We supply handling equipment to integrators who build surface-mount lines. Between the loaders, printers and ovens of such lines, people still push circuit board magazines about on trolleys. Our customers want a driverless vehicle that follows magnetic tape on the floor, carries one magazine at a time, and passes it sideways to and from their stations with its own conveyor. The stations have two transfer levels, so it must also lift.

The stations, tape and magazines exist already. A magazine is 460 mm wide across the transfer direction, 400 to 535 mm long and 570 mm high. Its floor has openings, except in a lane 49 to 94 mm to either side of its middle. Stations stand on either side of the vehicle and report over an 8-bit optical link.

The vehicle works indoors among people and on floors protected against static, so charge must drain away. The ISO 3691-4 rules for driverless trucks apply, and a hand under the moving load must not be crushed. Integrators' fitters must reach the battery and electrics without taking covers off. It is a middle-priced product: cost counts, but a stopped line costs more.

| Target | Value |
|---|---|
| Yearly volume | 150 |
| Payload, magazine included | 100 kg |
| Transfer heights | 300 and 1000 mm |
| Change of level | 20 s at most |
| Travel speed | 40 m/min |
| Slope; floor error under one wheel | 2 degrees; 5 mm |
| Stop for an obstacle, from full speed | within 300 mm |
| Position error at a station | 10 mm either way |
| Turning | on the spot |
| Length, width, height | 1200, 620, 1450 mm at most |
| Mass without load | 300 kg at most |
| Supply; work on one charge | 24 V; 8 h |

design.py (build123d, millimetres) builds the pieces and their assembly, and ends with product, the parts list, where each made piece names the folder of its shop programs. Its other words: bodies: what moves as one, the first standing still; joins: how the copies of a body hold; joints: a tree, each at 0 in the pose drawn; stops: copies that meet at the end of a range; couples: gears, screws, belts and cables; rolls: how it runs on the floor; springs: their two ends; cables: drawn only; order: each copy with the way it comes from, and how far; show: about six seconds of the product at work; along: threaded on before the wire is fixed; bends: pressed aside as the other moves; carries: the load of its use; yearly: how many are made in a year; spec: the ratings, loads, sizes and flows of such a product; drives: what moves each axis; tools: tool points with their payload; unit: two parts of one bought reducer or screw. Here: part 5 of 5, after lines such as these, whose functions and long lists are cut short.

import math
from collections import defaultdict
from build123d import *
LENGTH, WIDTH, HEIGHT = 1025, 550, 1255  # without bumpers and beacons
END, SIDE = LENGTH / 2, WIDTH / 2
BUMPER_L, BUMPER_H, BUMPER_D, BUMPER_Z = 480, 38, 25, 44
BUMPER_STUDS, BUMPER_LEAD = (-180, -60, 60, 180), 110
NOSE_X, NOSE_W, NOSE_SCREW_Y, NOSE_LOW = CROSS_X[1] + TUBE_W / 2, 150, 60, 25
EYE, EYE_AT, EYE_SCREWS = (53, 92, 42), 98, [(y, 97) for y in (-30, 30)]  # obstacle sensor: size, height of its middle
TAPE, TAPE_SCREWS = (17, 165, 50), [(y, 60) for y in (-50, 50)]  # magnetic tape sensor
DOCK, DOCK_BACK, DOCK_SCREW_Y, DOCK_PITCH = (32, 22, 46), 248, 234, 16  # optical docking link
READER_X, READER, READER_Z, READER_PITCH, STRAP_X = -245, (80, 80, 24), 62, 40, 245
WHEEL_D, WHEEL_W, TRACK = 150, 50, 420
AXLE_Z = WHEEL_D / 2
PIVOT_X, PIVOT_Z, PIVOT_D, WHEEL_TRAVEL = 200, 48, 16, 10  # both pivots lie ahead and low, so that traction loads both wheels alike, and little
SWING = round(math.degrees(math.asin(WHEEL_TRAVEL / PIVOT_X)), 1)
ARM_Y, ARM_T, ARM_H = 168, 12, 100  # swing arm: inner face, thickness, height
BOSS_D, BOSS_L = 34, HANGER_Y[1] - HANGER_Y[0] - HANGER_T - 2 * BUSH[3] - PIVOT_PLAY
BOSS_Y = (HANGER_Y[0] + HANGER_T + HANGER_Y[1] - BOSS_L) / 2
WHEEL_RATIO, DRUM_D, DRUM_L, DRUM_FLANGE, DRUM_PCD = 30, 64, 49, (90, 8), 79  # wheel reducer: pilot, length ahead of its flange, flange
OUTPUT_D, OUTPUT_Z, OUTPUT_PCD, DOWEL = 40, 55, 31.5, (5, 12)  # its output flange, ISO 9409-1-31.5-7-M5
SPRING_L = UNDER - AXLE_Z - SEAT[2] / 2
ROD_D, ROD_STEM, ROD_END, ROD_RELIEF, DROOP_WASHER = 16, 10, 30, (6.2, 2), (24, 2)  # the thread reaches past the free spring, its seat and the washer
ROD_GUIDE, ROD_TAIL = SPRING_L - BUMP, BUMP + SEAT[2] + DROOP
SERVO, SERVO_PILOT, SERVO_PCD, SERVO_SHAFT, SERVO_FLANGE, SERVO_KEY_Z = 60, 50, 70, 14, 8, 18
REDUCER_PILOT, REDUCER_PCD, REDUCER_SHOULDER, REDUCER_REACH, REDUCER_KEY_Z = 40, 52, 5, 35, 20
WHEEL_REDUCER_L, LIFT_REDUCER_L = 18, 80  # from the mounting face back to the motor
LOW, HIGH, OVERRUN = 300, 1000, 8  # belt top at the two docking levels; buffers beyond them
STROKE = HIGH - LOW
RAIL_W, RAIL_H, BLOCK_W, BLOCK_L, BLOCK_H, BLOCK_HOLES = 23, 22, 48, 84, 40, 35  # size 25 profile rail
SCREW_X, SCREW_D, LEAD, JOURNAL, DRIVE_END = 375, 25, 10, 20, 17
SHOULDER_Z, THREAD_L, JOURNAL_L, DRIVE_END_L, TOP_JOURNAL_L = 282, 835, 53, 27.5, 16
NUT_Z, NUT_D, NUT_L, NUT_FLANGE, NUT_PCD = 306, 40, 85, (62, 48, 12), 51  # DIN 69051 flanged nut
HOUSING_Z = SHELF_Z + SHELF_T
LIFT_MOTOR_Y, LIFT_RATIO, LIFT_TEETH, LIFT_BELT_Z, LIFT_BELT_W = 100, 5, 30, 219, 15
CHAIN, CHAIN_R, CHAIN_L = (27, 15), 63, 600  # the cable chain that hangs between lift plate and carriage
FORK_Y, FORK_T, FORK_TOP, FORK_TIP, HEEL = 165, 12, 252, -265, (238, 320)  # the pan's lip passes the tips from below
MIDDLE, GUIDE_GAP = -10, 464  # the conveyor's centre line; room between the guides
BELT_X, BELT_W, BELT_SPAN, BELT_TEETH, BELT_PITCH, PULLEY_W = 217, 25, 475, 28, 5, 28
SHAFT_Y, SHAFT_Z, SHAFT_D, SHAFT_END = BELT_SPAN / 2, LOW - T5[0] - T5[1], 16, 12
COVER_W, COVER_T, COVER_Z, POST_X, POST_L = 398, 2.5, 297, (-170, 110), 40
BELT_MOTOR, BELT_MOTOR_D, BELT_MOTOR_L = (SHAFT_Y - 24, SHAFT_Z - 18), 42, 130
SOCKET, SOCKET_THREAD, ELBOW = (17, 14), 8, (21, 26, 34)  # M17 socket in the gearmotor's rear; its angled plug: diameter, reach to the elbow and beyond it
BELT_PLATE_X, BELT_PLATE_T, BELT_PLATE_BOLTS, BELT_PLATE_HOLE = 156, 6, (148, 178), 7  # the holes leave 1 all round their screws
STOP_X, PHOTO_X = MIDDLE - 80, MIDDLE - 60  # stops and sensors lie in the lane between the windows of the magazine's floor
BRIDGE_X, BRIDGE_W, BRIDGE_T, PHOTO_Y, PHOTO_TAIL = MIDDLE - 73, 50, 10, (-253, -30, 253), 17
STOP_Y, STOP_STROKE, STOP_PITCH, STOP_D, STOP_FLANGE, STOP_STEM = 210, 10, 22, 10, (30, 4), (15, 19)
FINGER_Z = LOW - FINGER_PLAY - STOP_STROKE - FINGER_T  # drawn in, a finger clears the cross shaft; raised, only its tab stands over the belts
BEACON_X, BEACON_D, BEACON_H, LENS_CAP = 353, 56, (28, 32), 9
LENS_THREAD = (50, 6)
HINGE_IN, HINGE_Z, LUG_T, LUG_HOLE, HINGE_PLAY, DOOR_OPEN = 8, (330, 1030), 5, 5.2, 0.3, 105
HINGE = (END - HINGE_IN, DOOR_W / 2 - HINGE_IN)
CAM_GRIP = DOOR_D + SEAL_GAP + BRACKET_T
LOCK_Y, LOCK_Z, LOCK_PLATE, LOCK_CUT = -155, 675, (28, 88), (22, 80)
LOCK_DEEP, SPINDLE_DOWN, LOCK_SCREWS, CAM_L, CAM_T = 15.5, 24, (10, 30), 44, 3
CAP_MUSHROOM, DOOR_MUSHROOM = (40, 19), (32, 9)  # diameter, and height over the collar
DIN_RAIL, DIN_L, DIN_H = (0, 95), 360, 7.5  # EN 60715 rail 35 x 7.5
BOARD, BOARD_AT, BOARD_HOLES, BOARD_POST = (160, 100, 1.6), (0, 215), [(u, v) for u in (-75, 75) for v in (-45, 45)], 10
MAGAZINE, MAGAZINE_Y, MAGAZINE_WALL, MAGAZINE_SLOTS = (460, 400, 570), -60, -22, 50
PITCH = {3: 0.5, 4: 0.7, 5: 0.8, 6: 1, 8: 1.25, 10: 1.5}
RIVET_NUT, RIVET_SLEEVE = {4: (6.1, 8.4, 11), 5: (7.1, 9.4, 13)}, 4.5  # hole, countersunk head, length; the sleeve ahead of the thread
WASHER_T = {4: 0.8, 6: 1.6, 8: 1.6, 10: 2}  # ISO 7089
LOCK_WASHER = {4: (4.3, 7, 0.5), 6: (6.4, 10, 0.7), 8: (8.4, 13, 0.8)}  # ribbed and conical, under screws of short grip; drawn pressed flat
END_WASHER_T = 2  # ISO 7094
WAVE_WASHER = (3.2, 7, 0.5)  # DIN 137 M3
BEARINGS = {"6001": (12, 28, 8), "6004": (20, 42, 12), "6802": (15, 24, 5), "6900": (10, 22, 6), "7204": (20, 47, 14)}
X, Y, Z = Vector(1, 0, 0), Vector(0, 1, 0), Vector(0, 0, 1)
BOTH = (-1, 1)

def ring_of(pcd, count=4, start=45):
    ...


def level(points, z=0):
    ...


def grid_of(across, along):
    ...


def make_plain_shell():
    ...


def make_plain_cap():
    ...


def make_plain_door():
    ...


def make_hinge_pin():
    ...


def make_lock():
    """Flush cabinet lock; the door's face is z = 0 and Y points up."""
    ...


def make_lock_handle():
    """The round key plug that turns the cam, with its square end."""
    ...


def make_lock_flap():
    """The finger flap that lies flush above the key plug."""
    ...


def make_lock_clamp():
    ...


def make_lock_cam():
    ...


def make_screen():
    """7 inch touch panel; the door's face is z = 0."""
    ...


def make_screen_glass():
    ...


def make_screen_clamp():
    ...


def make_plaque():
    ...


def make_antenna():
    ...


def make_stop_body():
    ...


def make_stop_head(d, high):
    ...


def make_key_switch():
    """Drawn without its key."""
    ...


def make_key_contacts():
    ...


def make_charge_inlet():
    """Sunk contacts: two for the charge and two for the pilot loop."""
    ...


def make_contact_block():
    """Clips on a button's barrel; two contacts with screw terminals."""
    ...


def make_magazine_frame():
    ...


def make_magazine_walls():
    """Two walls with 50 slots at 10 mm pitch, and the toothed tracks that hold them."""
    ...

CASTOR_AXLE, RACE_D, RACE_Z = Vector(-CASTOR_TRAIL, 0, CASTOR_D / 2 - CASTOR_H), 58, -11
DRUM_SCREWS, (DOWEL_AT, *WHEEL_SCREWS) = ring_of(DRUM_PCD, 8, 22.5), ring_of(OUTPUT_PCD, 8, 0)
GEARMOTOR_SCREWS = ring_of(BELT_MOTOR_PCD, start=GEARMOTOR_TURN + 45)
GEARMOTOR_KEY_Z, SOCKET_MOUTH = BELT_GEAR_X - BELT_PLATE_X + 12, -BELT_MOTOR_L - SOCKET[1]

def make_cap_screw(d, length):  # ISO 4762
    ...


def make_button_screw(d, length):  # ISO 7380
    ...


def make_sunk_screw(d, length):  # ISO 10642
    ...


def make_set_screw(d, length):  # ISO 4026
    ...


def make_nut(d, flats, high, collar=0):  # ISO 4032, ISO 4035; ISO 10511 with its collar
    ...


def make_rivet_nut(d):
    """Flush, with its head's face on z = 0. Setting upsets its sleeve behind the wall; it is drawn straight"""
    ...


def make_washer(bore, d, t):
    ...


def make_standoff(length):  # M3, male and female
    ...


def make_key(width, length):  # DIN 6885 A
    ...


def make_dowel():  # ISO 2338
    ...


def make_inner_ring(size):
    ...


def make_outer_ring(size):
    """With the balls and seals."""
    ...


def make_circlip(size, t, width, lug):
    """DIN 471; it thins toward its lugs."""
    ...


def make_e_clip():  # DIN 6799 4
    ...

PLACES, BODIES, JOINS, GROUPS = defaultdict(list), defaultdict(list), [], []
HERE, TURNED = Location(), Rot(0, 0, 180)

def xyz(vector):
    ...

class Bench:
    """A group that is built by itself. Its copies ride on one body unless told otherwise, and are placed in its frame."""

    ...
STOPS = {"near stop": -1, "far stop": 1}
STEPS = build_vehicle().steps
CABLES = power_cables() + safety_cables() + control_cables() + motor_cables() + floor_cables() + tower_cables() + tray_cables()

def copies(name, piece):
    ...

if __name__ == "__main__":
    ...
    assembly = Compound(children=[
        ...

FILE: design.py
        *copies("Lock", make_lock()),  # Lock
        *copies("Lock flap", make_lock_flap()),  # Lock flap
        *copies("Lock plug", make_lock_handle()),  # Lock plug
        *copies("Lock clamp", make_lock_clamp()),  # Lock clamp
        *copies("Screen", make_screen()),  # Screen
        *copies("Screen glass", make_screen_glass()),  # Screen glass
        *copies("Screen clamp", make_screen_clamp()),  # Screen clamp
        *copies("Plaque", make_plaque()),  # Plaque
        *copies("Antenna", make_antenna()),  # Antenna
        *copies("Door stop button", make_stop_body()),  # Door stop button
        *copies("Door stop mushroom", make_stop_head(*DOOR_MUSHROOM)),  # Door stop mushroom
        *copies("Door stop contacts", make_contact_block()),  # Door stop contacts
        *copies("Hinge pin", make_hinge_pin()),  # Hinge pin
        *copies("Lock cam", make_lock_cam()),  # Lock cam
        *copies("Plain shell", make_plain_shell()),  # Plain shell
        *copies("Plain cap", make_plain_cap()),  # Plain cap
        *copies("Plain door", make_plain_door()),  # Plain door
        *copies("Charge inlet", make_charge_inlet()),  # Charge inlet
        *copies("Key switch", make_key_switch()),  # Key switch
        *copies("Key contacts", make_key_contacts()),  # Key contacts
        *copies("Magazine frame", make_magazine_frame()),  # Magazine frame
        *copies("Magazine walls", make_magazine_walls()),  # Magazine walls
        *copies("Bearing 6001 inner ring", make_inner_ring("6001")),  # Bearing 6001 inner ring
        *copies("Bearing 6001 outer ring", make_outer_ring("6001")),  # Bearing 6001 outer ring
        *copies("Bearing 6004 inner ring", make_inner_ring("6004")),  # Bearing 6004 inner ring
        *copies("Bearing 6004 outer ring", make_outer_ring("6004")),  # Bearing 6004 outer ring
        *copies("Bearing 6802 inner ring", make_inner_ring("6802")),  # Bearing 6802 inner ring
        *copies("Bearing 6802 outer ring", make_outer_ring("6802")),  # Bearing 6802 outer ring
        *copies("Bearing 6900 inner ring", make_inner_ring("6900")),  # Bearing 6900 inner ring
        *copies("Bearing 6900 outer ring", make_outer_ring("6900")),  # Bearing 6900 outer ring
        *copies("Bearing 7204 inner ring", make_inner_ring("7204")),  # Bearing 7204 inner ring
        *copies("Bearing 7204 outer ring", make_outer_ring("7204")),  # Bearing 7204 outer ring
        *copies("Button screw M3x6", make_button_screw(3, 6)),  # Button screw M3x6
        *copies("Button screw M3x10", make_button_screw(3, 10)),  # Button screw M3x10
        *copies("Button screw M3x16", make_button_screw(3, 16)),  # Button screw M3x16
        *copies("Button screw M4x8", make_button_screw(4, 8)),  # Button screw M4x8
        *copies("Button screw M4x10", make_button_screw(4, 10)),  # Button screw M4x10
        *copies("Button screw M4x12", make_button_screw(4, 12)),  # Button screw M4x12
        *copies("Button screw M4x16", make_button_screw(4, 16)),  # Button screw M4x16
        *copies("Button screw M6x12", make_button_screw(6, 12)),  # Button screw M6x12
        *copies("Cap screw M3x20", make_cap_screw(3, 20)),  # Cap screw M3x20
        *copies("Cap screw M4x10", make_cap_screw(4, 10)),  # Cap screw M4x10
        *copies("Cap screw M4x20", make_cap_screw(4, 20)),  # Cap screw M4x20
        *copies("Cap screw M4x30", make_cap_screw(4, 30)),  # Cap screw M4x30
        *copies("Cap screw M4x50", make_cap_screw(4, 50)),  # Cap screw M4x50
        *copies("Cap screw M5x12", make_cap_screw(5, 12)),  # Cap screw M5x12
        *copies("Cap screw M5x16", make_cap_screw(5, 16)),  # Cap screw M5x16
        *copies("Cap screw M5x20", make_cap_screw(5, 20)),  # Cap screw M5x20
        *copies("Cap screw M5x25", make_cap_screw(5, 25)),  # Cap screw M5x25
        *copies("Cap screw M5x55", make_cap_screw(5, 55)),  # Cap screw M5x55
        *copies("Cap screw M6x16", make_cap_screw(6, 16)),  # Cap screw M6x16
        *copies("Cap screw M6x20", make_cap_screw(6, 20)),  # Cap screw M6x20
        *copies("Cap screw M6x25", make_cap_screw(6, 25)),  # Cap screw M6x25
        *copies("Cap screw M6x50", make_cap_screw(6, 50)),  # Cap screw M6x50
        *copies("Cap screw M8x16", make_cap_screw(8, 16)),  # Cap screw M8x16
        *copies("Cap screw M8x20", make_cap_screw(8, 20)),  # Cap screw M8x20
        *copies("Cap screw M8x100", make_cap_screw(8, 100)),  # Cap screw M8x100
        *copies("Cap screw M10x35", make_cap_screw(10, 35)),  # Cap screw M10x35
        *copies("Circlip 10", make_circlip(10, 1, 1.8, 3.3)),  # Circlip 10
        *copies("Circlip 16", make_circlip(16, 1, 2.2, 3.7)),  # Circlip 16
        *copies("Circlip 20", make_circlip(20, 1.2, 2.6, 4)),  # Circlip 20
        *copies("Dowel 5x12", make_dowel()),  # Dowel 5x12
        *copies("E-clip", make_e_clip()),  # E-clip
        *copies("End washer M5", make_washer(5.5, 18, END_WASHER_T)),  # End washer M5
        *copies("End washer M6", make_washer(6.6, 22, END_WASHER_T)),  # End washer M6
        *copies("Key 3x16", make_key(3, 16)),  # Key 3x16
        *copies("Key 4x20", make_key(4, 20)),  # Key 4x20
        *copies("Key 5x16", make_key(5, 16)),  # Key 5x16
        *copies("Key 5x25", make_key(5, 25)),  # Key 5x25
        *copies("Large washer M4", make_washer(4.3, 12, 1)),  # Large washer M4
        *copies("Large washer M5", make_washer(5.3, 15, 1)),  # Large washer M5
        *copies("Large washer M8", make_washer(8.4, *DROOP_WASHER)),  # Large washer M8
        *copies("Lock nut M3", make_nut(3, 5.5, 2.4, 1.6)),  # Lock nut M3
        *copies("Lock nut M6", make_nut(6, 10, 5.2, 1.8)),  # Lock nut M6
        *copies("Lock nut M8", make_nut(8, 13, 6.8, 2.4)),  # Lock nut M8
        *copies("Lock washer M4", make_washer(*LOCK_WASHER[4])),  # Lock washer M4
        *copies("Lock washer M6", make_washer(*LOCK_WASHER[6])),  # Lock washer M6
        *copies("Lock washer M8", make_washer(*LOCK_WASHER[8])),  # Lock washer M8
        *copies("Nut M8", make_nut(8, 13, 6.8)),  # Nut M8
        *copies("Rivet nut M4", make_rivet_nut(4)),  # Rivet nut M4
        *copies("Rivet nut M5", make_rivet_nut(5)),  # Rivet nut M5
        *copies("Set screw M4x5", make_set_screw(4, 5)),  # Set screw M4x5

        *copies("Set screw M4x8", make_set_screw(4, 8)),  # Set screw M4x8
        *copies("Standoff M3x10", make_standoff(BOARD_POST)),  # Standoff M3x10
        *copies("Standoff M3x40", make_standoff(POST_L)),  # Standoff M3x40
        *copies("Sunk screw M3x8", make_sunk_screw(3, 8)),  # Sunk screw M3x8
        *copies("Sunk screw M3x10", make_sunk_screw(3, 10)),  # Sunk screw M3x10
        *copies("Sunk screw M4x12", make_sunk_screw(4, 12)),  # Sunk screw M4x12
        *copies("Sunk screw M5x16", make_sunk_screw(5, 16)),  # Sunk screw M5x16
        *copies("Sunk screw M6x20", make_sunk_screw(6, 20)),  # Sunk screw M6x20
        *copies("Sunk screw M8x20", make_sunk_screw(8, 20)),  # Sunk screw M8x20
        *copies("Thin nut M8", make_nut(8, 13, 4)),  # Thin nut M8
        *copies("Washer M4", make_washer(4.3, 9, WASHER_T[4])),  # Washer M4
        *copies("Washer M6", make_washer(6.4, 12, WASHER_T[6])),  # Washer M6
        *copies("Washer M8", make_washer(8.4, 16, WASHER_T[8])),  # Washer M8
        *copies("Washer M10", make_washer(10.5, 20, WASHER_T[10])),  # Washer M10
        *copies("Wave washer M3", make_washer(*WAVE_WASHER)),  # Wave washer M3
    ])


# ================================================================ product
def made(material, finish, *names, **words):
    return {name: {"folder": name.lower().replace(" ", "_"), "material": material, "finish": finish, **words} for name in names}


def bought(title, **parts):
    """The parts of one bought unit: each with its material, finish, grams and, if it has any, its threads."""
    return {name.replace("_", " "): {"bought": title, "material": material, "finish": finish, "grams": grams, **({"threads": threads} if threads else {})}
            for name, (material, finish, grams, *threads) in parts.items()}


def thread(d, at, way, length, male=False, pitch=None):
    return {"male": male, "d": d, "pitch": pitch or PITCH[d], "from": xyz(at), "to": xyz(Vector(at) + way * length)}


def threads(d, points, way, length, male=False):
    return [thread(d, p, way, length, male) for p in points]


def hinge(name, on, at, axis, frame=HERE, moves=None, **words):
    bench = Bench(name, frame=frame)
    return {"name": name, "type": "hinge", "on": on, "moves": moves or name, "at": bench.point(at), "axis": bench.direction(axis), **words}


def slide(name, on, at, axis, travel, moves=None, **words):
    return {"name": name, "type": "slide", "on": on, "moves": moves or name, "at": xyz(at), "axis": xyz(axis), "range": travel, **words}


YELLOW = "#e6cd0a paint"
S235, DC01, GALVANISED, C45, AL = "mild steel S235", "steel DC01", "galvanised steel DX51D", "steel C45", "aluminium 6061-T6"
FASTENERS = {"Cap screw": "ISO4762", "Button screw": "ISO7380", "Sunk screw": "ISO10642", "Set screw": "ISO4026", "Nut": "ISO4032", "Lock nut": "ISO10511", "Washer": "ISO7089",
             "Wave washer": "DIN137"}
BARREL = thread(22, (0, 0, 0), -Z, 10, True, 1)

PIECES = {
    **made(S235, YELLOW, "Deck", "Cross tube", "Long tube", "Castor pad", "Skirt half", "Lift plate", "Gusset", "Foot",
           "Carriage plate", "Fork arm", "Stop finger", "Upright", "Crossbar", "Stay"),
    **made("structural steel S355", YELLOW, "Frame lug", "Door lug"),
    **made(DC01, YELLOW, "Recess wall", "Recess shelf", "Lift shell", "Plain shell", "Lift cap", "Plain cap", "Screen door", "Plain door", "Door keeper",
           "Tray pan", "Edge channel"),
    **made(S235, "zinc steel", "Hanger plate", "Hanger", "Swing arm", "Pivot boss", "Spring seat", "Drive shelf", "Motor plate", "Gearmotor plate", "Bridge", "Panel"),
    **made("brass C360", "brass", "Stop guide"),
    **made(GALVANISED, "zinc steel", "Duct", "Battery tray", "Battery strap", "Dock bracket"),
    **made("stainless steel 304", "stainless steel", "Nose bracket", "Reader bracket", "Tray trim", "Hinge pin"),
    **made(C45, "blackened steel", "Pivot pin", "Bearing housing", "Bearing cap", "Screw spacer", "Cross shaft", "Idler stub", "Belt gear", "Belt pinion"),
    **made(C45, "blackened steel", "Guide rod", threads=[thread(8, (0, 0, ROD_GUIDE + ROD_TAIL + ROD_END), -Z, ROD_END - ROD_RELIEF[1], True)]),
    **made(AL, "aluminium", "Nut bracket", "Top housing", "Right cheek", "Left cheek", "Beam", "Gearmotor spacer"),
    **made("aluminium 5052-H32", YELLOW, "Tray cover"),
    **made("acetal (POM)", "black plastic", "Wear strip", "Guide"),
    **made("acrylic", "#123a8c plastic", "Plaque"),
    **made("rubber NBR", "black rubber", "Buffer"),
    **made("spring steel", "steel", "Spring"),
    **made("FR4", "green", "Controller board"),

    **{name: {"bought": f"{FASTENERS[kind]} {size}"} for name in PLACES for kind, _, size in [name.rpartition(" ")] if kind in FASTENERS and size[0] == "M"},
    **{f"Bearing {size} {ring} ring": {"bought": f"BEARING {size}"} for size in BEARINGS if size != "7204" for ring in ("inner", "outer")},
    "Thin nut M8": {"bought": "ISO4035 M8x1"},
    "E-clip": {"bought": "DIN6799 4"},
    "Dowel 5x12": {"bought": "ISO2338 5x12"},
    **bought("angular contact ball bearing 7204, 20 x 47 x 14, sealed", Bearing_7204_inner_ring=("bearing steel", "steel", 36), Bearing_7204_outer_ring=("bearing steel", "steel", 74)),
    **bought("flanged sintered bush 16 x 22 x 16, flange 28 x 3", Bush=("sintered bronze", "bronze", 24)),
    **bought("shaft circlip DIN 471 20 x 1.2, groove 19 x 1.3", Circlip_20=("spring steel", "blackened steel", 1.3)),
    **bought("shaft circlip DIN 471 16 x 1, groove 15.2 x 1.1", Circlip_16=("spring steel", "blackened steel", 0.8)),
    **bought("shaft circlip DIN 471 10 x 1, groove 9.6 x 1.1", Circlip_10=("spring steel", "blackened steel", 0.4)),
    **bought("extra large washer ISO7094 M6, 22 x 2", End_washer_M6=("mild steel", "zinc steel", 5.4)),
    **bought("extra large washer ISO7094 M5, 18 x 2", End_washer_M5=("mild steel", "zinc steel", 3.6)),
    **bought("large washer ISO7093 M8, 24 x 2", Large_washer_M8=("mild steel", "zinc steel", 6.2)),
    **bought("large washer ISO7093 M5, 15 x 1", Large_washer_M5=("mild steel", "zinc steel", 1.2)),
    **bought("large washer ISO7093 M4, 12 x 1", Large_washer_M4=("mild steel", "zinc steel", 0.8)),
    **{f"Lock washer M{d}": {"bought": f"ribbed conical spring lock washer M{d}, {bore} x {outside} x {t}", "material": "spring steel", "finish": "zinc steel",
                             "grams": round((outside ** 2 - bore ** 2) * t / 162, 2)} for d, (bore, outside, t) in LOCK_WASHER.items()},
    **bought("steel compression sleeve for M4, 6 x 4.3 x 20", Guide_sleeve=("mild steel", "zinc steel", 2.2)),
    **{f"Key {w}x{l}": {"bought": f"parallel key DIN6885 A {w} x {w} x {l}, steel C45", "material": C45, "finish": "bright steel", "grams": round(w * w * l / 135, 1)}
       for w, l in ((3, 16), (4, 20), (5, 16), (5, 25))},
    **{f"Standoff M3x{l}": {"bought": f"brass hexagon standoff M3 x {l}, with stud", "material": "brass", "finish": "brass", "grams": 0.22 * l,
                            "threads": [thread(3, (0, 0, -0.75), -Z, 5.25, True), thread(3, (0, 0, l), -Z, 6)]} for l in (BOARD_POST, POST_L)},
    **bought("rubber cable grommet for a 44 mm hole in 8 mm plate", Deck_bush=("rubber", "black rubber", 4)),
    **bought("rubber cable grommet for a 34 mm hole, 30 long", Tube_bush=("rubber", "black rubber", 4)),
    **bought("rubber cable grommet for a 34 mm hole in 10 mm plate", Plate_bush=("rubber", "black rubber", 3)),
    **bought("rubber cable grommet for a 34 mm hole in 12 mm plate", Carriage_bush=("rubber", "black rubber", 3.5)),
    **bought("self-adhesive nylon spacer 16 x 2, for M4", Skin_pad=("PA6", "black plastic", 0.4)),
    **bought("brush strip, bristles 15 high, 710 long", Brush_strip=("PA6", "black plastic", 30)),
    **bought("double-sided foam tape 8 x 3, 710 long", Brush_tape=("foam", "black rubber", 3)),
    **{f"Rivet nut M{d}": {"bought": f"countersunk steel rivet nut M{d}, knurled, grip 1.5 to 3.5", "material": "mild steel", "finish": "zinc steel", "grams": 0.4 * d,
                           "threads": [thread(d, (0, 0, -RIVET_SLEEVE), -Z, length - RIVET_SLEEVE)]} for d, (_, _, length) in RIVET_NUT.items()},
    **bought("self-adhesive foam strip 10 x 3, 900 long", Door_seal=("foam", "black rubber", 4)),
    **bought("self-adhesive foam strip 25 x 6, 280 long", Battery_cushion=("foam", "black rubber", 7)),
    **bought("insulating boot for an M8 terminal stud", Terminal_boot=("rubber", "black rubber", 5)),
    **bought(f"end link of a cable chain 15 x 27, radius {CHAIN_R}, {CHAIN_L} long, with strain relief", Chain_end=("PA6", "black plastic", 12)),

    **bought("swivel castor, top plate 100 x 85, 75 x 32 polyurethane, 150 kg", Castor_plate=("zinc steel", "zinc steel", 420), Castor_fork=("zinc steel", "zinc steel", 280),
             Castor_wheel=("polyurethane", "#b8402a plastic", 250)),
    **bought("polyurethane drive wheel 150 x 50, dished, for a 40 mm output flange, 600 kg", Wheel_centre=("cast iron", "dark grey paint", 1380), Wheel_tread=("polyurethane", "#b8402a plastic", 310)),
    **bought("brushless servo motor 24 V 200 W, 3000 rpm, 0.64 N m, with spring brake and 2500-line encoder",
             Wheel_motor=("aluminium", "black paint", 1450), Wheel_motor_shaft=("steel", "steel", 190)),
    **bought("brushless servo motor 24 V 400 W, 3000 rpm, 1.27 N m, with spring brake and 2500-line encoder",
             Lift_motor=("aluminium", "black paint", 1850), Lift_motor_shaft=("steel", "steel", 220)),
    **bought(f"sealed planetary wheel reducer, frame 64, {WHEEL_RATIO}:1, with output flange, 50 N m, 2400 N radial",
             Wheel_reducer=("steel", "blackened steel", 1150, *threads(5, level(DRUM_SCREWS), -Z, DRUM_FLANGE[1]), *threads(5, level(ring_of(SERVO_PCD), -WHEEL_REDUCER_L), Z, 10)),
             Wheel_reducer_input=("steel", "steel", 90), Wheel_reducer_output=("steel", "steel", 150, *threads(5, level(WHEEL_SCREWS, OUTPUT_Z), -Z, 11))),
    **bought(f"planetary reducer, frame 60, {LIFT_RATIO}:1",
             Lift_reducer=("steel", "aluminium", 800, *threads(5, level(ring_of(REDUCER_PCD)), -Z, 10), *threads(5, level(ring_of(SERVO_PCD), -LIFT_REDUCER_L), Z, 10)),
             Lift_reducer_input=("steel", "steel", 90), Lift_reducer_output=("steel", "steel", 115, thread(5, (0, 0, REDUCER_REACH), -Z, 13))),
    **bought("spring-applied brake 4 N m, 24 V 20 W, bore 14, with flange and 1024-line safety encoder", Screw_brake=("steel", "zinc steel", 1150), Screw_brake_rotor=("steel", "blackened steel", 80)),
    **bought("profile rail and carriage 25, standard, 940 long, 26.5 kN", Rail=("bearing steel", "ground steel", 3010),
             Rail_block=("bearing steel", "dark grey steel", 510, *threads(6, level(grid_of(BLOCK_HOLES, BLOCK_HOLES), BLOCK_H), -Z, 8))),
    **bought(f"ball screw and nut 25 x 10, thread {THREAD_L} long, 29 kN",
             Ball_screw=("bearing steel", "bright steel", 3150, thread(SCREW_D, (0, 0, 0), Z, THREAD_L, True, LEAD), thread(JOURNAL, (0, 0, -JOURNAL_L), Z, 15, True, 1),
                         thread(6, (0, 0, -JOURNAL_L - DRIVE_END_L), Z, 16)),
             Ball_nut=("bearing steel", "grey steel", 572, thread(SCREW_D, (0, 0, 0), Z, NUT_L, pitch=LEAD))),
    **bought("bearing lock nut DIN 981 KM4, M20 x 1, self-locking", Bearing_nut=("steel", "blackened steel", 20, thread(JOURNAL, (0, 0, 0), Z, 6, pitch=1))),
    **bought(f"flanged timing pulley HTD 5M, 30 teeth, for a 15 mm belt, bored {DRIVE_END} with keyway", Screw_pulley=("aluminium 6061", "aluminium", 90)),
    **bought(f"flanged timing pulley HTD 5M, 30 teeth, for a 15 mm belt, bored {SERVO_SHAFT} with keyway", Motor_pulley=("aluminium 6061", "aluminium", 105)),
    **bought("timing belt round-tooth 5 mm, 15 wide, endless, 350 long, 70 teeth", Lift_belt=("rubber", "black rubber", 18)),
    **bought("timing belt T5, antistatic, nylon-faced teeth, 25 wide, endless, 1090 long, 218 teeth", Conveyor_belt=("polyurethane", "black rubber", 65)),
    **bought("timing pulley T5, 28 teeth, 25 mm belt, bore 12, keyway", Belt_pulley=("aluminium 6061", "aluminium", 97)),
    **bought("toothed idler T5, 28 teeth, 25 mm belt, bored 22 for two ball bearings", Idler=("aluminium 6061", "aluminium", 80)),
    **bought("brushless planetary gear motor 42 mm, 24 V 100 W, 40:1, 8 N m, with Hall sensors and 8-pole socket",
             Gearmotor=("steel", "grey zinc steel", 950, *threads(4, level(GEARMOTOR_SCREWS), -Z, 8), thread(SOCKET[0], (0, 0, SOCKET_MOUTH), Z, SOCKET_THREAD + 2, True, 1)),
             Gearmotor_shaft=("steel", "steel", 25)),
    **bought("angled cable plug M17, 8 poles, 20 A, keyed",
             Gearmotor_plug=("zinc", "chrome", 70, thread(SOCKET[0], (0, 0, SOCKET_MOUTH), Z, SOCKET_THREAD, pitch=1))),
    **bought(f"tubular solenoid with tapped pin 24 V 6 W, stroke {STOP_STROKE}, spring return, with position switch",
             Stop_solenoid=("steel", "zinc steel", 150, *threads(3, [(s * STOP_PITCH / 2, 0, 0) for s in BOTH], -Z, 7)),
             Stop_pin=("steel", "steel", 39, thread(4, (0, 0, FINGER_Z - FORK_TOP), -Z, 12))),

    **bought("safety bumper 480 long, with normally closed contact strip, 24 V",
             Bumper_rail=("aluminium", "aluminium", 160, *threads(6, [(0, y, 0) for y in BUMPER_STUDS], -X, 12, True)), Bumper=("rubber", "black rubber", 330)),
    **bought("self-adhesive safety edge 18 x 28, 553 long, 24 V, switches in 3 mm and gives 11 more under 150 N, with two leads",
             Safety_edge=("rubber", "#e6cd0a rubber", 138)),
    **bought("infrared obstacle sensor 24 V 2 W, 3 m, two zones, fail-safe outputs", Obstacle_sensor=("ABS", "black plastic", 230, *threads(4, [(0, y, z - EYE_AT) for y, z in EYE_SCREWS], X, 8))),
    **bought("magnetic tape sensor 24 V 1 W, 16 points, CAN", Tape_sensor=("aluminium", "black paint", 210, *threads(4, [(0, y, z - NOSE_LOW) for y, z in TAPE_SCREWS], X, 8))),
    **bought("optical data link sensor 24 V 2 W, 8 bit", Docking_link=("PC", "black plastic", 60, *threads(4, [(0, 0, s * DOCK_PITCH) for s in BOTH], Y, 8))),
    **bought("RFID card reader 24 V 2 W, RS-485", Card_reader=("ABS", "black plastic", 220, *threads(4, [(0, s * READER_PITCH / 2, 0) for s in BOTH], -Z, 8))),
    **bought("flat photoelectric sensor 24 V PNP, with background suppression, 30 mm", Lift_switch=("PBT", "black plastic", 12)),
    **bought("photoelectric sensor M8, diffuse, 24 V PNP", Photo_sensor=("brass", "chrome", 18, thread(8, (0, 0, 0), -Z, PHOTO_TAIL, True, 1))),
    **bought("sensor distribution box, 6 x M8 sockets of four pins, 24 V, 2 A each", Distribution_box=("PBT", "#e08a1e plastic", 110)),
    **bought("antistatic trailing strap 20 x 2", Earth_strap=("rubber", "black rubber", 8)),

    **bought("lithium iron phosphate battery 24 V 50 Ah, with handle, protection board and thermistor", Battery=("steel", "#22262b paint", 14000)),
    **bought("fuse holder with lid and 60 A 32 V bolt-down fuse", Fuse_holder=("PA6", "black plastic", 70)),
    **bought("battery isolator switch 48 V 100 A", Isolator=("PA6", "#c0281e plastic", 220)),
    **bought("DC contactor 100 A, coil 24 V 3 W, with mirror contact and hood", Contactor=("PA6", "black plastic", 400)),
    **bought("panel socket for the charger, 22 mm, two poles of 30 A and two pilot contacts, keyed", Charge_inlet=("PA6", "black plastic", 25, BARREL)),
    **bought("aluminium-clad braking resistor 5 ohm 100 W", Braking_resistor=("aluminium", "aluminium", 150)),
    **bought("servo drive 24 V, 20 A, 60 A peak, CAN, with safe torque off, chopper and separate logic supply", Servo_drive=("aluminium", "black paint", 520)),
    **bought("brushless motor driver 24 V 10 A, 15 A peak, CAN, with speed control, safe torque off and separate logic supply", Belt_driver=("aluminium", "black paint", 190)),
    **bought("voice and alarm sounder 24 V 3 W", Sounder=("ABS", "black plastic", 60)),
    **bought(f"top-hat rail EN 60715, 35 x 7.5, {DIN_L} long", DIN_rail=("zinc steel", "zinc steel", 122)),
    **bought("DC/DC converter 24 V to 24 V 100 W, isolated, rail clip", Converter=("PC", "grey plastic", 300)),
    **bought("safety controller 24 V 6 W, 24 inputs, 8 two-channel outputs, encoder input for safe speed and direction, CAN, rail clip",
             Safety_controller=("PA6", "#e6b400 plastic", 380)),
    **bought("relay module 24 V, four force-guided relays of 3 A, rail clip", Brake_relays=("PA6", "grey plastic", 130)),
    **bought("precharge relay 24 V, force-guided, with 10 ohm resistor and 3 A fuse, rail clip", Precharge_relay=("PA6", "grey plastic", 70)),
    **bought("CAN module 24 V 2 W, 16 inputs and 16 outputs, rail clip", Link_module=("PC", "grey plastic", 140)),
    **bought("terminal block, 12 ways with fuses, 76 A, rail clip", Terminals=("PA6", "grey plastic", 260)),
    **bought("plug-in terminal strip, three tiers of 12 ways, 16 A", Terminal_strip=("PA6", "grey plastic", 120)),
    **bought("Wi-Fi serial radio module 24 V 2 W, rail clip", Radio=("PC", "grey plastic", 130)),
    **bought("adhesive Wi-Fi antenna", Antenna=("ABS", "black plastic", 12)),

    **bought("touch screen 7 inch, 24 V 8 W, RS-485", Screen=("ABS", "#1c3f8f plastic", 620), Screen_glass=("glass", "#3d9be0 plastic", 80)),
    **bought("panel clamp for touch screen, M4", Screen_clamp=("zinc steel", "zinc steel", 6, thread(4, (0, 5.5, 6), -Z, 8))),
    **bought("emergency stop button 22 mm, 40 mm head, turn to release, two normally closed contacts 24 V 3 A", Stop_button=("PA6", "#e6b400 plastic", 25, BARREL),
             Stop_mushroom=("PC", "#c0281e plastic", 15), Stop_contacts=("PA6", "grey plastic", 28)),
    **bought("emergency stop button 22 mm, 32 mm head, turn to release, two normally closed contacts 24 V 3 A", Door_stop_button=("PA6", "black plastic", 25, BARREL),
             Door_stop_mushroom=("PC", "#c0281e plastic", 7), Door_stop_contacts=("PA6", "grey plastic", 28)),
    **bought("push button 22 mm, flush, green, two normally open contacts 24 V 3 A", Start_button=("PA6", "black plastic", 22, BARREL),
             Start_lens=("PC", "#1c8a4a plastic", 3), Start_contacts=("PA6", "grey plastic", 28)),
    **bought("round legend plate 60, for a 22 mm stop button", Stop_legend=("PVC", "#e6b400 plastic", 2.7)),
    **bought("legend plate 46 x 30, for a 22 mm button", Start_legend=("aluminium", "aluminium", 2.1)),
    **bought("panel key switch 22 mm, three positions, two normally open contacts 24 V 3 A", Key_switch=("zinc", "chrome", 36, BARREL), Key_contacts=("PA6", "grey plastic", 28)),
    **bought("LED beacon with buzzer 24 V 2 W, green, 22 mm stem",
             Beacon=("ABS", "#a9aca6 plastic", 55, BARREL, thread(LENS_THREAD[0], (0, 0, BEACON_H[0]), -Z, LENS_THREAD[1], pitch=1.5)),
             Beacon_lens=("PC", "#19c864 plastic", 30, thread(LENS_THREAD[0], (0, 0, BEACON_H[0]), -Z, LENS_THREAD[1], True, 1.5))),
    **bought("ring nut M22 x 1", Button_nut=("PA6", "black plastic", 3, thread(22, (0, 0, 0), -Z, 6, pitch=1))),
    **bought("flush cabinet lock with cam and clamp, quarter turn", Lock=("zinc", "chrome", 130, *threads(4, [(0, v, -LOCK_DEEP) for v in LOCK_SCREWS], Z, 9)),
             Lock_flap=("zinc", "chrome", 20), Lock_plug=("zinc", "chrome", 14, thread(4, (0, 0, 0.2 - CAM_GRIP - CAM_T), Z, 11)),
             Lock_clamp=("zinc steel", "zinc steel", 22), Lock_cam=("zinc steel", "zinc steel", 21)),
    **bought("circuit board magazine 400 x 460 x 570, 50 slots", Magazine_frame=("aluminium", "aluminium", 4600), Magazine_walls=("PS", "#17181a plastic", 2900)),
}
for piece in ("Lift belt", "Conveyor belt", "Earth strap", "Brush strip", "Circlip 10", "Circlip 16", "Circlip 20"):
    PIECES[piece]["flexible"] = True
for piece in ("Magazine frame", "Magazine walls"):
    PIECES[piece]["prop"] = True

SIDES = [(1, "left", 1), (2, "right", -1)]
DOORS = [(1, "screen", "Lift", HERE), (2, "plain", "Plain", TURNED)]
JOINTS = [
    *[joint for _, side, s in SIDES for joint in (
        hinge(f"{side} arm", "base", (PIVOT_X, s * (BOSS_Y + BOSS_L / 2), PIVOT_Z), Y, range=[-SWING, SWING]),
        hinge(f"{side} wheel", f"{side} arm", (0, s * TRACK / 2, AXLE_Z), Y),
        hinge(f"{side} rotor", f"{side} arm", (0, s * (ARM_Y - WHEEL_REDUCER_L), AXLE_Z), Y))],
    *[joint for k, top in enumerate(PLACES["Castor plate"], 1) for joint in (
        hinge(f"castor fork {k}", "base", (0, 0, RACE_Z), Z, top),
        hinge(f"castor wheel {k}", f"castor fork {k}", CASTOR_AXLE, Y, top))],
    slide("lift", "base", (SCREW_X, 0, NUT_Z), Z, [-OVERRUN, STROKE + OVERRUN], "carriage"),
    hinge("ball screw", "base", (SCREW_X, 0, SHOULDER_Z), Z),
    hinge("lift pulley", "base", (SCREW_X, LIFT_MOTOR_Y, HOUSING_Z), Z),
    hinge("lift rotor", "base", (SCREW_X, LIFT_MOTOR_Y, HOUSING_Z + LIFT_REDUCER_L), Z),
    hinge("conveyor", "carriage", (MIDDLE, SHAFT_Y, SHAFT_Z), -X, moves="cross shaft"),
    hinge("belt pinion", "carriage", (MIDDLE + BELT_PLATE_X, *BELT_MOTOR), -X),
    *[hinge(f"{side} idler", "carriage", (MIDDLE + s * BELT_X, -SHAFT_Y, SHAFT_Z), -X) for s, side in ((1, "right"), (-1, "left"))],
    *[slide(name, "carriage", (STOP_X, s * STOP_Y, FORK_TOP), Z, [0, STOP_STROKE]) for name, s in STOPS.items()],
    slide("magazine", "carriage", (MIDDLE, MAGAZINE_Y, LOW), Y, [-100, 330], comes_out=True, lifts_off=True),
    # a door is held shut by its lock and has no stay when open; its lock's plug stays put by the foam's push on the cam
    *[joint for k, door, _, end in DOORS for joint in (
        hinge(f"{door} door", "base", (*HINGE, HINGE_Z[0]), Z, end, range=[0, DOOR_OPEN], after={f"{door} lock": 90}, holds_by="hand"),
        hinge(f"{door} lock", f"{door} door", (END, LOCK_Y, LOCK_Z - SPINDLE_DOWN), X, end, range=[0, 90], holds_by=[f"Lock plug-{k}", f"Lock-{k}"]))],
]
FEED = BELT_TEETH * BELT_PITCH / 360  # mm of belt to a degree of the cross shaft

product = {
    "name": "SMT magazine conveyor AGV",
    "yearly": 150,
    "pieces": PIECES,
    "bodies": dict(BODIES),
    # Screws without a lock nut or lock washer are set with medium thread locker; a bearing's "press" is a k5 or N7 seat; a rivet nut's "crimp" is its bulge behind the wall
    "joins": JOINS,
    "joints": JOINTS,
    "stops": [
        {"joint": "lift", "at": -OVERRUN, "between": ["Ball nut-1", "Buffer-1"]},
        {"joint": "lift", "at": STROKE + OVERRUN, "between": ["Ball nut-1", "Buffer-2"]},
        *[{"joint": f"{side} arm", "at": SWING, "between": [f"Spring seat-{k}", f"Guide rod-{2 * k}"]} for k, side, _ in SIDES],
        *[{"joint": f"{side} arm", "at": -SWING, "between": [f"Spring seat-{k}", f"Large washer M8-{2 * k}"]} for k, side, _ in SIDES],
        *[{"joint": f"{door} door", "at": 0, "between": [f"{door.title()} door-1", f"Door seal-{k}"]} for k, door, _, _ in DOORS],
        *[{"joint": f"{door} door", "at": DOOR_OPEN, "between": [f"{door.title()} door-1", f"{tower} shell-1"]} for _, door, tower, _ in DOORS],
    ],
    "couples": [
        *[{"follows": f"{side} rotor", "drive": f"{side} wheel", "ratio": WHEEL_RATIO, "between": [f"Wheel reducer input-{k}", f"Wheel reducer output-{k}"], "unit": True}
          for k, side, _ in SIDES],
        {"follows": "ball screw", "drive": "lift", "ratio": -360 / LEAD, "between": ["Ball screw-1", "Ball nut-1"], "unit": True},
        {"follows": "lift pulley", "drive": "ball screw", "between": ["Motor pulley-1", "Screw pulley-1"], "belt": "Lift belt-1"},
        {"follows": "lift rotor", "drive": "lift pulley", "ratio": LIFT_RATIO, "between": ["Lift reducer input-1", "Lift reducer output-1"], "unit": True},
        {"follows": "belt pinion", "drive": "conveyor", "ratio": -1, "between": ["Belt pinion-1", "Belt gear-1"]},
        *[{"follows": f"{side} idler", "drive": "conveyor", "between": [f"Idler-{k}", f"Belt pulley-{k}"], "belt": f"Conveyor belt-{k}"} for k, side in ((1, "right"), (2, "left"))],
    ],
    "rolls": {"along": [1, 0, 0], "wheels": [*[[f"{side} wheel", f"Wheel tread-{k}"] for k, side, _ in SIDES], *[[f"castor wheel {k}", f"Castor wheel-{k}"] for k in range(1, 5)]]},
    "bends": [pair for k in (1, 2) for pair in ([f"Brush strip-{k}", "Nut bracket-1"], [f"Safety edge-{k}", "Deck-1"])],
    "springs": [{"copy": f"Spring-{k}", "from": ["base", xyz(place.position + Z * SPRING_L)], "to": [f"{SIDES[k > 2][1]} arm", xyz(place.position)]}
                for k, place in enumerate(PLACES["Spring"], 1)],
    # Wheels: 0.64 N m x 30 x 0.9, held to 40 m a minute. Lift: 1.27 N m x 5 x 2 pi / 10 mm x 0.84; its load puts 1.8 N m on the screw's brake.
    "drives": [
        *[{"joint": f"{side} wheel", "by": [f"Wheel motor-{k}", f"Wheel motor shaft-{k}"], "rated": 17, "peak": 48, "speed": 510, "brake": True} for k, side, _ in SIDES],
        {"joint": "lift", "by": ["Lift motor-1", "Lift motor shaft-1"], "rated": 3200, "peak": 6400, "speed": 100, "brake": True},
        {"joint": "conveyor", "by": ["Gearmotor-1", "Gearmotor shaft-1"], "rated": 8, "peak": 15, "speed": 450},
        *[{"joint": name, "by": [f"Stop solenoid-{k}", f"Stop pin-{k}"], "rated": 3, "peak": 6, "speed": 120} for k, name in enumerate(STOPS, 1)],
    ],
    "tools": [{"on": "Wear strip-1", "at": [MIDDLE, 0, LOW], "payload_kg": 100}],
    "carries": [{"on": ["Conveyor belt-1", "Conveyor belt-2"], "newtons": 1000}],
    # Rails. Battery, 24 V 50 Ah, with neither pole on the frame: 60 A fuse, isolator, then
    #   drive rail, 24 V 60 A, through two contactors in series to the fused terminals: two wheel drives (11 A, 30 peak), lift drive (20 A, 40 peak), belt driver (6 A, 11 peak).
    #     The precharge relay lies across the second contactor only, and fills the rail once the first has closed; the lift drive's chopper and the braking resistor
    #     take what the motors give back;
    #   brake rail, 24 V 2.5 A, through a 5 A fused terminal to the brake relays: three motor brakes and the screw's brake;
    #   logic rail, 24 V 4 A, through a 7.5 A fused terminal and the converter: safety controller, board, link module, screen, radio, sensors, beacons, solenoids,
    #     and the logic of all four drives, so that the encoders count on through any stop;
    #   5 V 0.5 A and 3.3 V on the board. The charge inlet, 20 A, joins through a 30 A fused terminal; its pilot loop bars all motion while the plug is in.
    # Each servo has a power cable, whose brake cores go on to the brake relays, and an encoder cable. The screw's brake has its own lead, from the lift's
    #   brake relay, and its encoder goes to the safety controller: if it disagrees with the motor's, the belt has slipped or broken, and both of the lift's brakes close.
    # CAN: three drives, belt driver, tape sensors, safety controller and the link module, whose 16 inputs and 16 outputs serve the two docking links.
    # Board inputs, 13 of 16: four lift switches, two pin switches, two start buttons, two far zones. Outputs: two solenoids, two beacons, sounder.
    # The gearmotor has its own cable from the belt driver, which creeps at 30 mm/s from the middle sensor on, up to the stop that is raised ahead, and backs off
    #   before a stop is drawn. Wheels and lift wait until both pin switches tell that the stops are up: a magazine that sticks out holds one down.
    # The tray's signal cable carries solenoids. The tower trunk carries lift switches, start button, beacon, screen (RS-485)
    #   and four free cores for each stop button. Both end on the panel's terminal strip. Cores and plugs aren't drawn one by one
    # Safety controller, 21 inputs of 24: on two channels each the three stop buttons, each bumper, each obstacle sensor's near zone and the tray's edges; the loop of
    #   mirror contacts (contactors, precharge relay, brake relays), reset, two of the key, pilot. Its 8 outputs: each contactor, the precharge relay,
    #   safe torque off of the wheel drives, of the lift drive and of the belt driver, the wheels' brakes and the lift's.
    #   Stop button or bumper: all eight drop, and only a start button's second contact resets them.
    #   Far zone (1200, read by the board): the vehicle slows to 200 mm/s. Near zone (400): it stops at 1.2 m/s2, in 252 from full speed; after 0.8 s the wheels'
    #     torque and brakes drop, the contactors stay in, and it drives on by itself 2 s after the zone has cleared.
    #   Lift: the screw's encoder holds it to 50 mm/s downward. On a pressed edge the drive stops the tray within 2 and raises it by 50, as only upward is let through;
    #     if it sinks further, its torque and brakes drop, and with 100 kg it stands within 9 in all, of the 11 that the edge gives.
    # The key switch, turned right, lets the vehicle creep away from a pressed bumper and raises the lift; turned left, it feeds the wheel brakes with the drives dead, for pushing.
    "cables": CABLES,
    "order": GROUPS + STEPS,
    "show": [
        {"move": {"conveyor": -MAGAZINE_Y / FEED, "magazine": -MAGAZINE_Y}, "seconds": 0.8},
        {"move": {"near stop": STOP_STROKE, "far stop": STOP_STROKE}, "seconds": 0.3},
        {"move": {"roll": 600}, "seconds": 1.6},
        {"move": {"lift": STROKE}, "seconds": 2},
        {"move": {"near stop": 0, "far stop": 0}, "seconds": 0.3},
        {"move": {"conveyor": (180 - MAGAZINE_Y) / FEED, "magazine": 180 - MAGAZINE_Y}, "seconds": 1.2},
    ],
    "spec": {"size": [LENGTH + 2 * BUMPER_D, WIDTH, HEIGHT + sum(BEACON_H)], "grams": 267500, "volts": 24, "run_hours": 8},
}
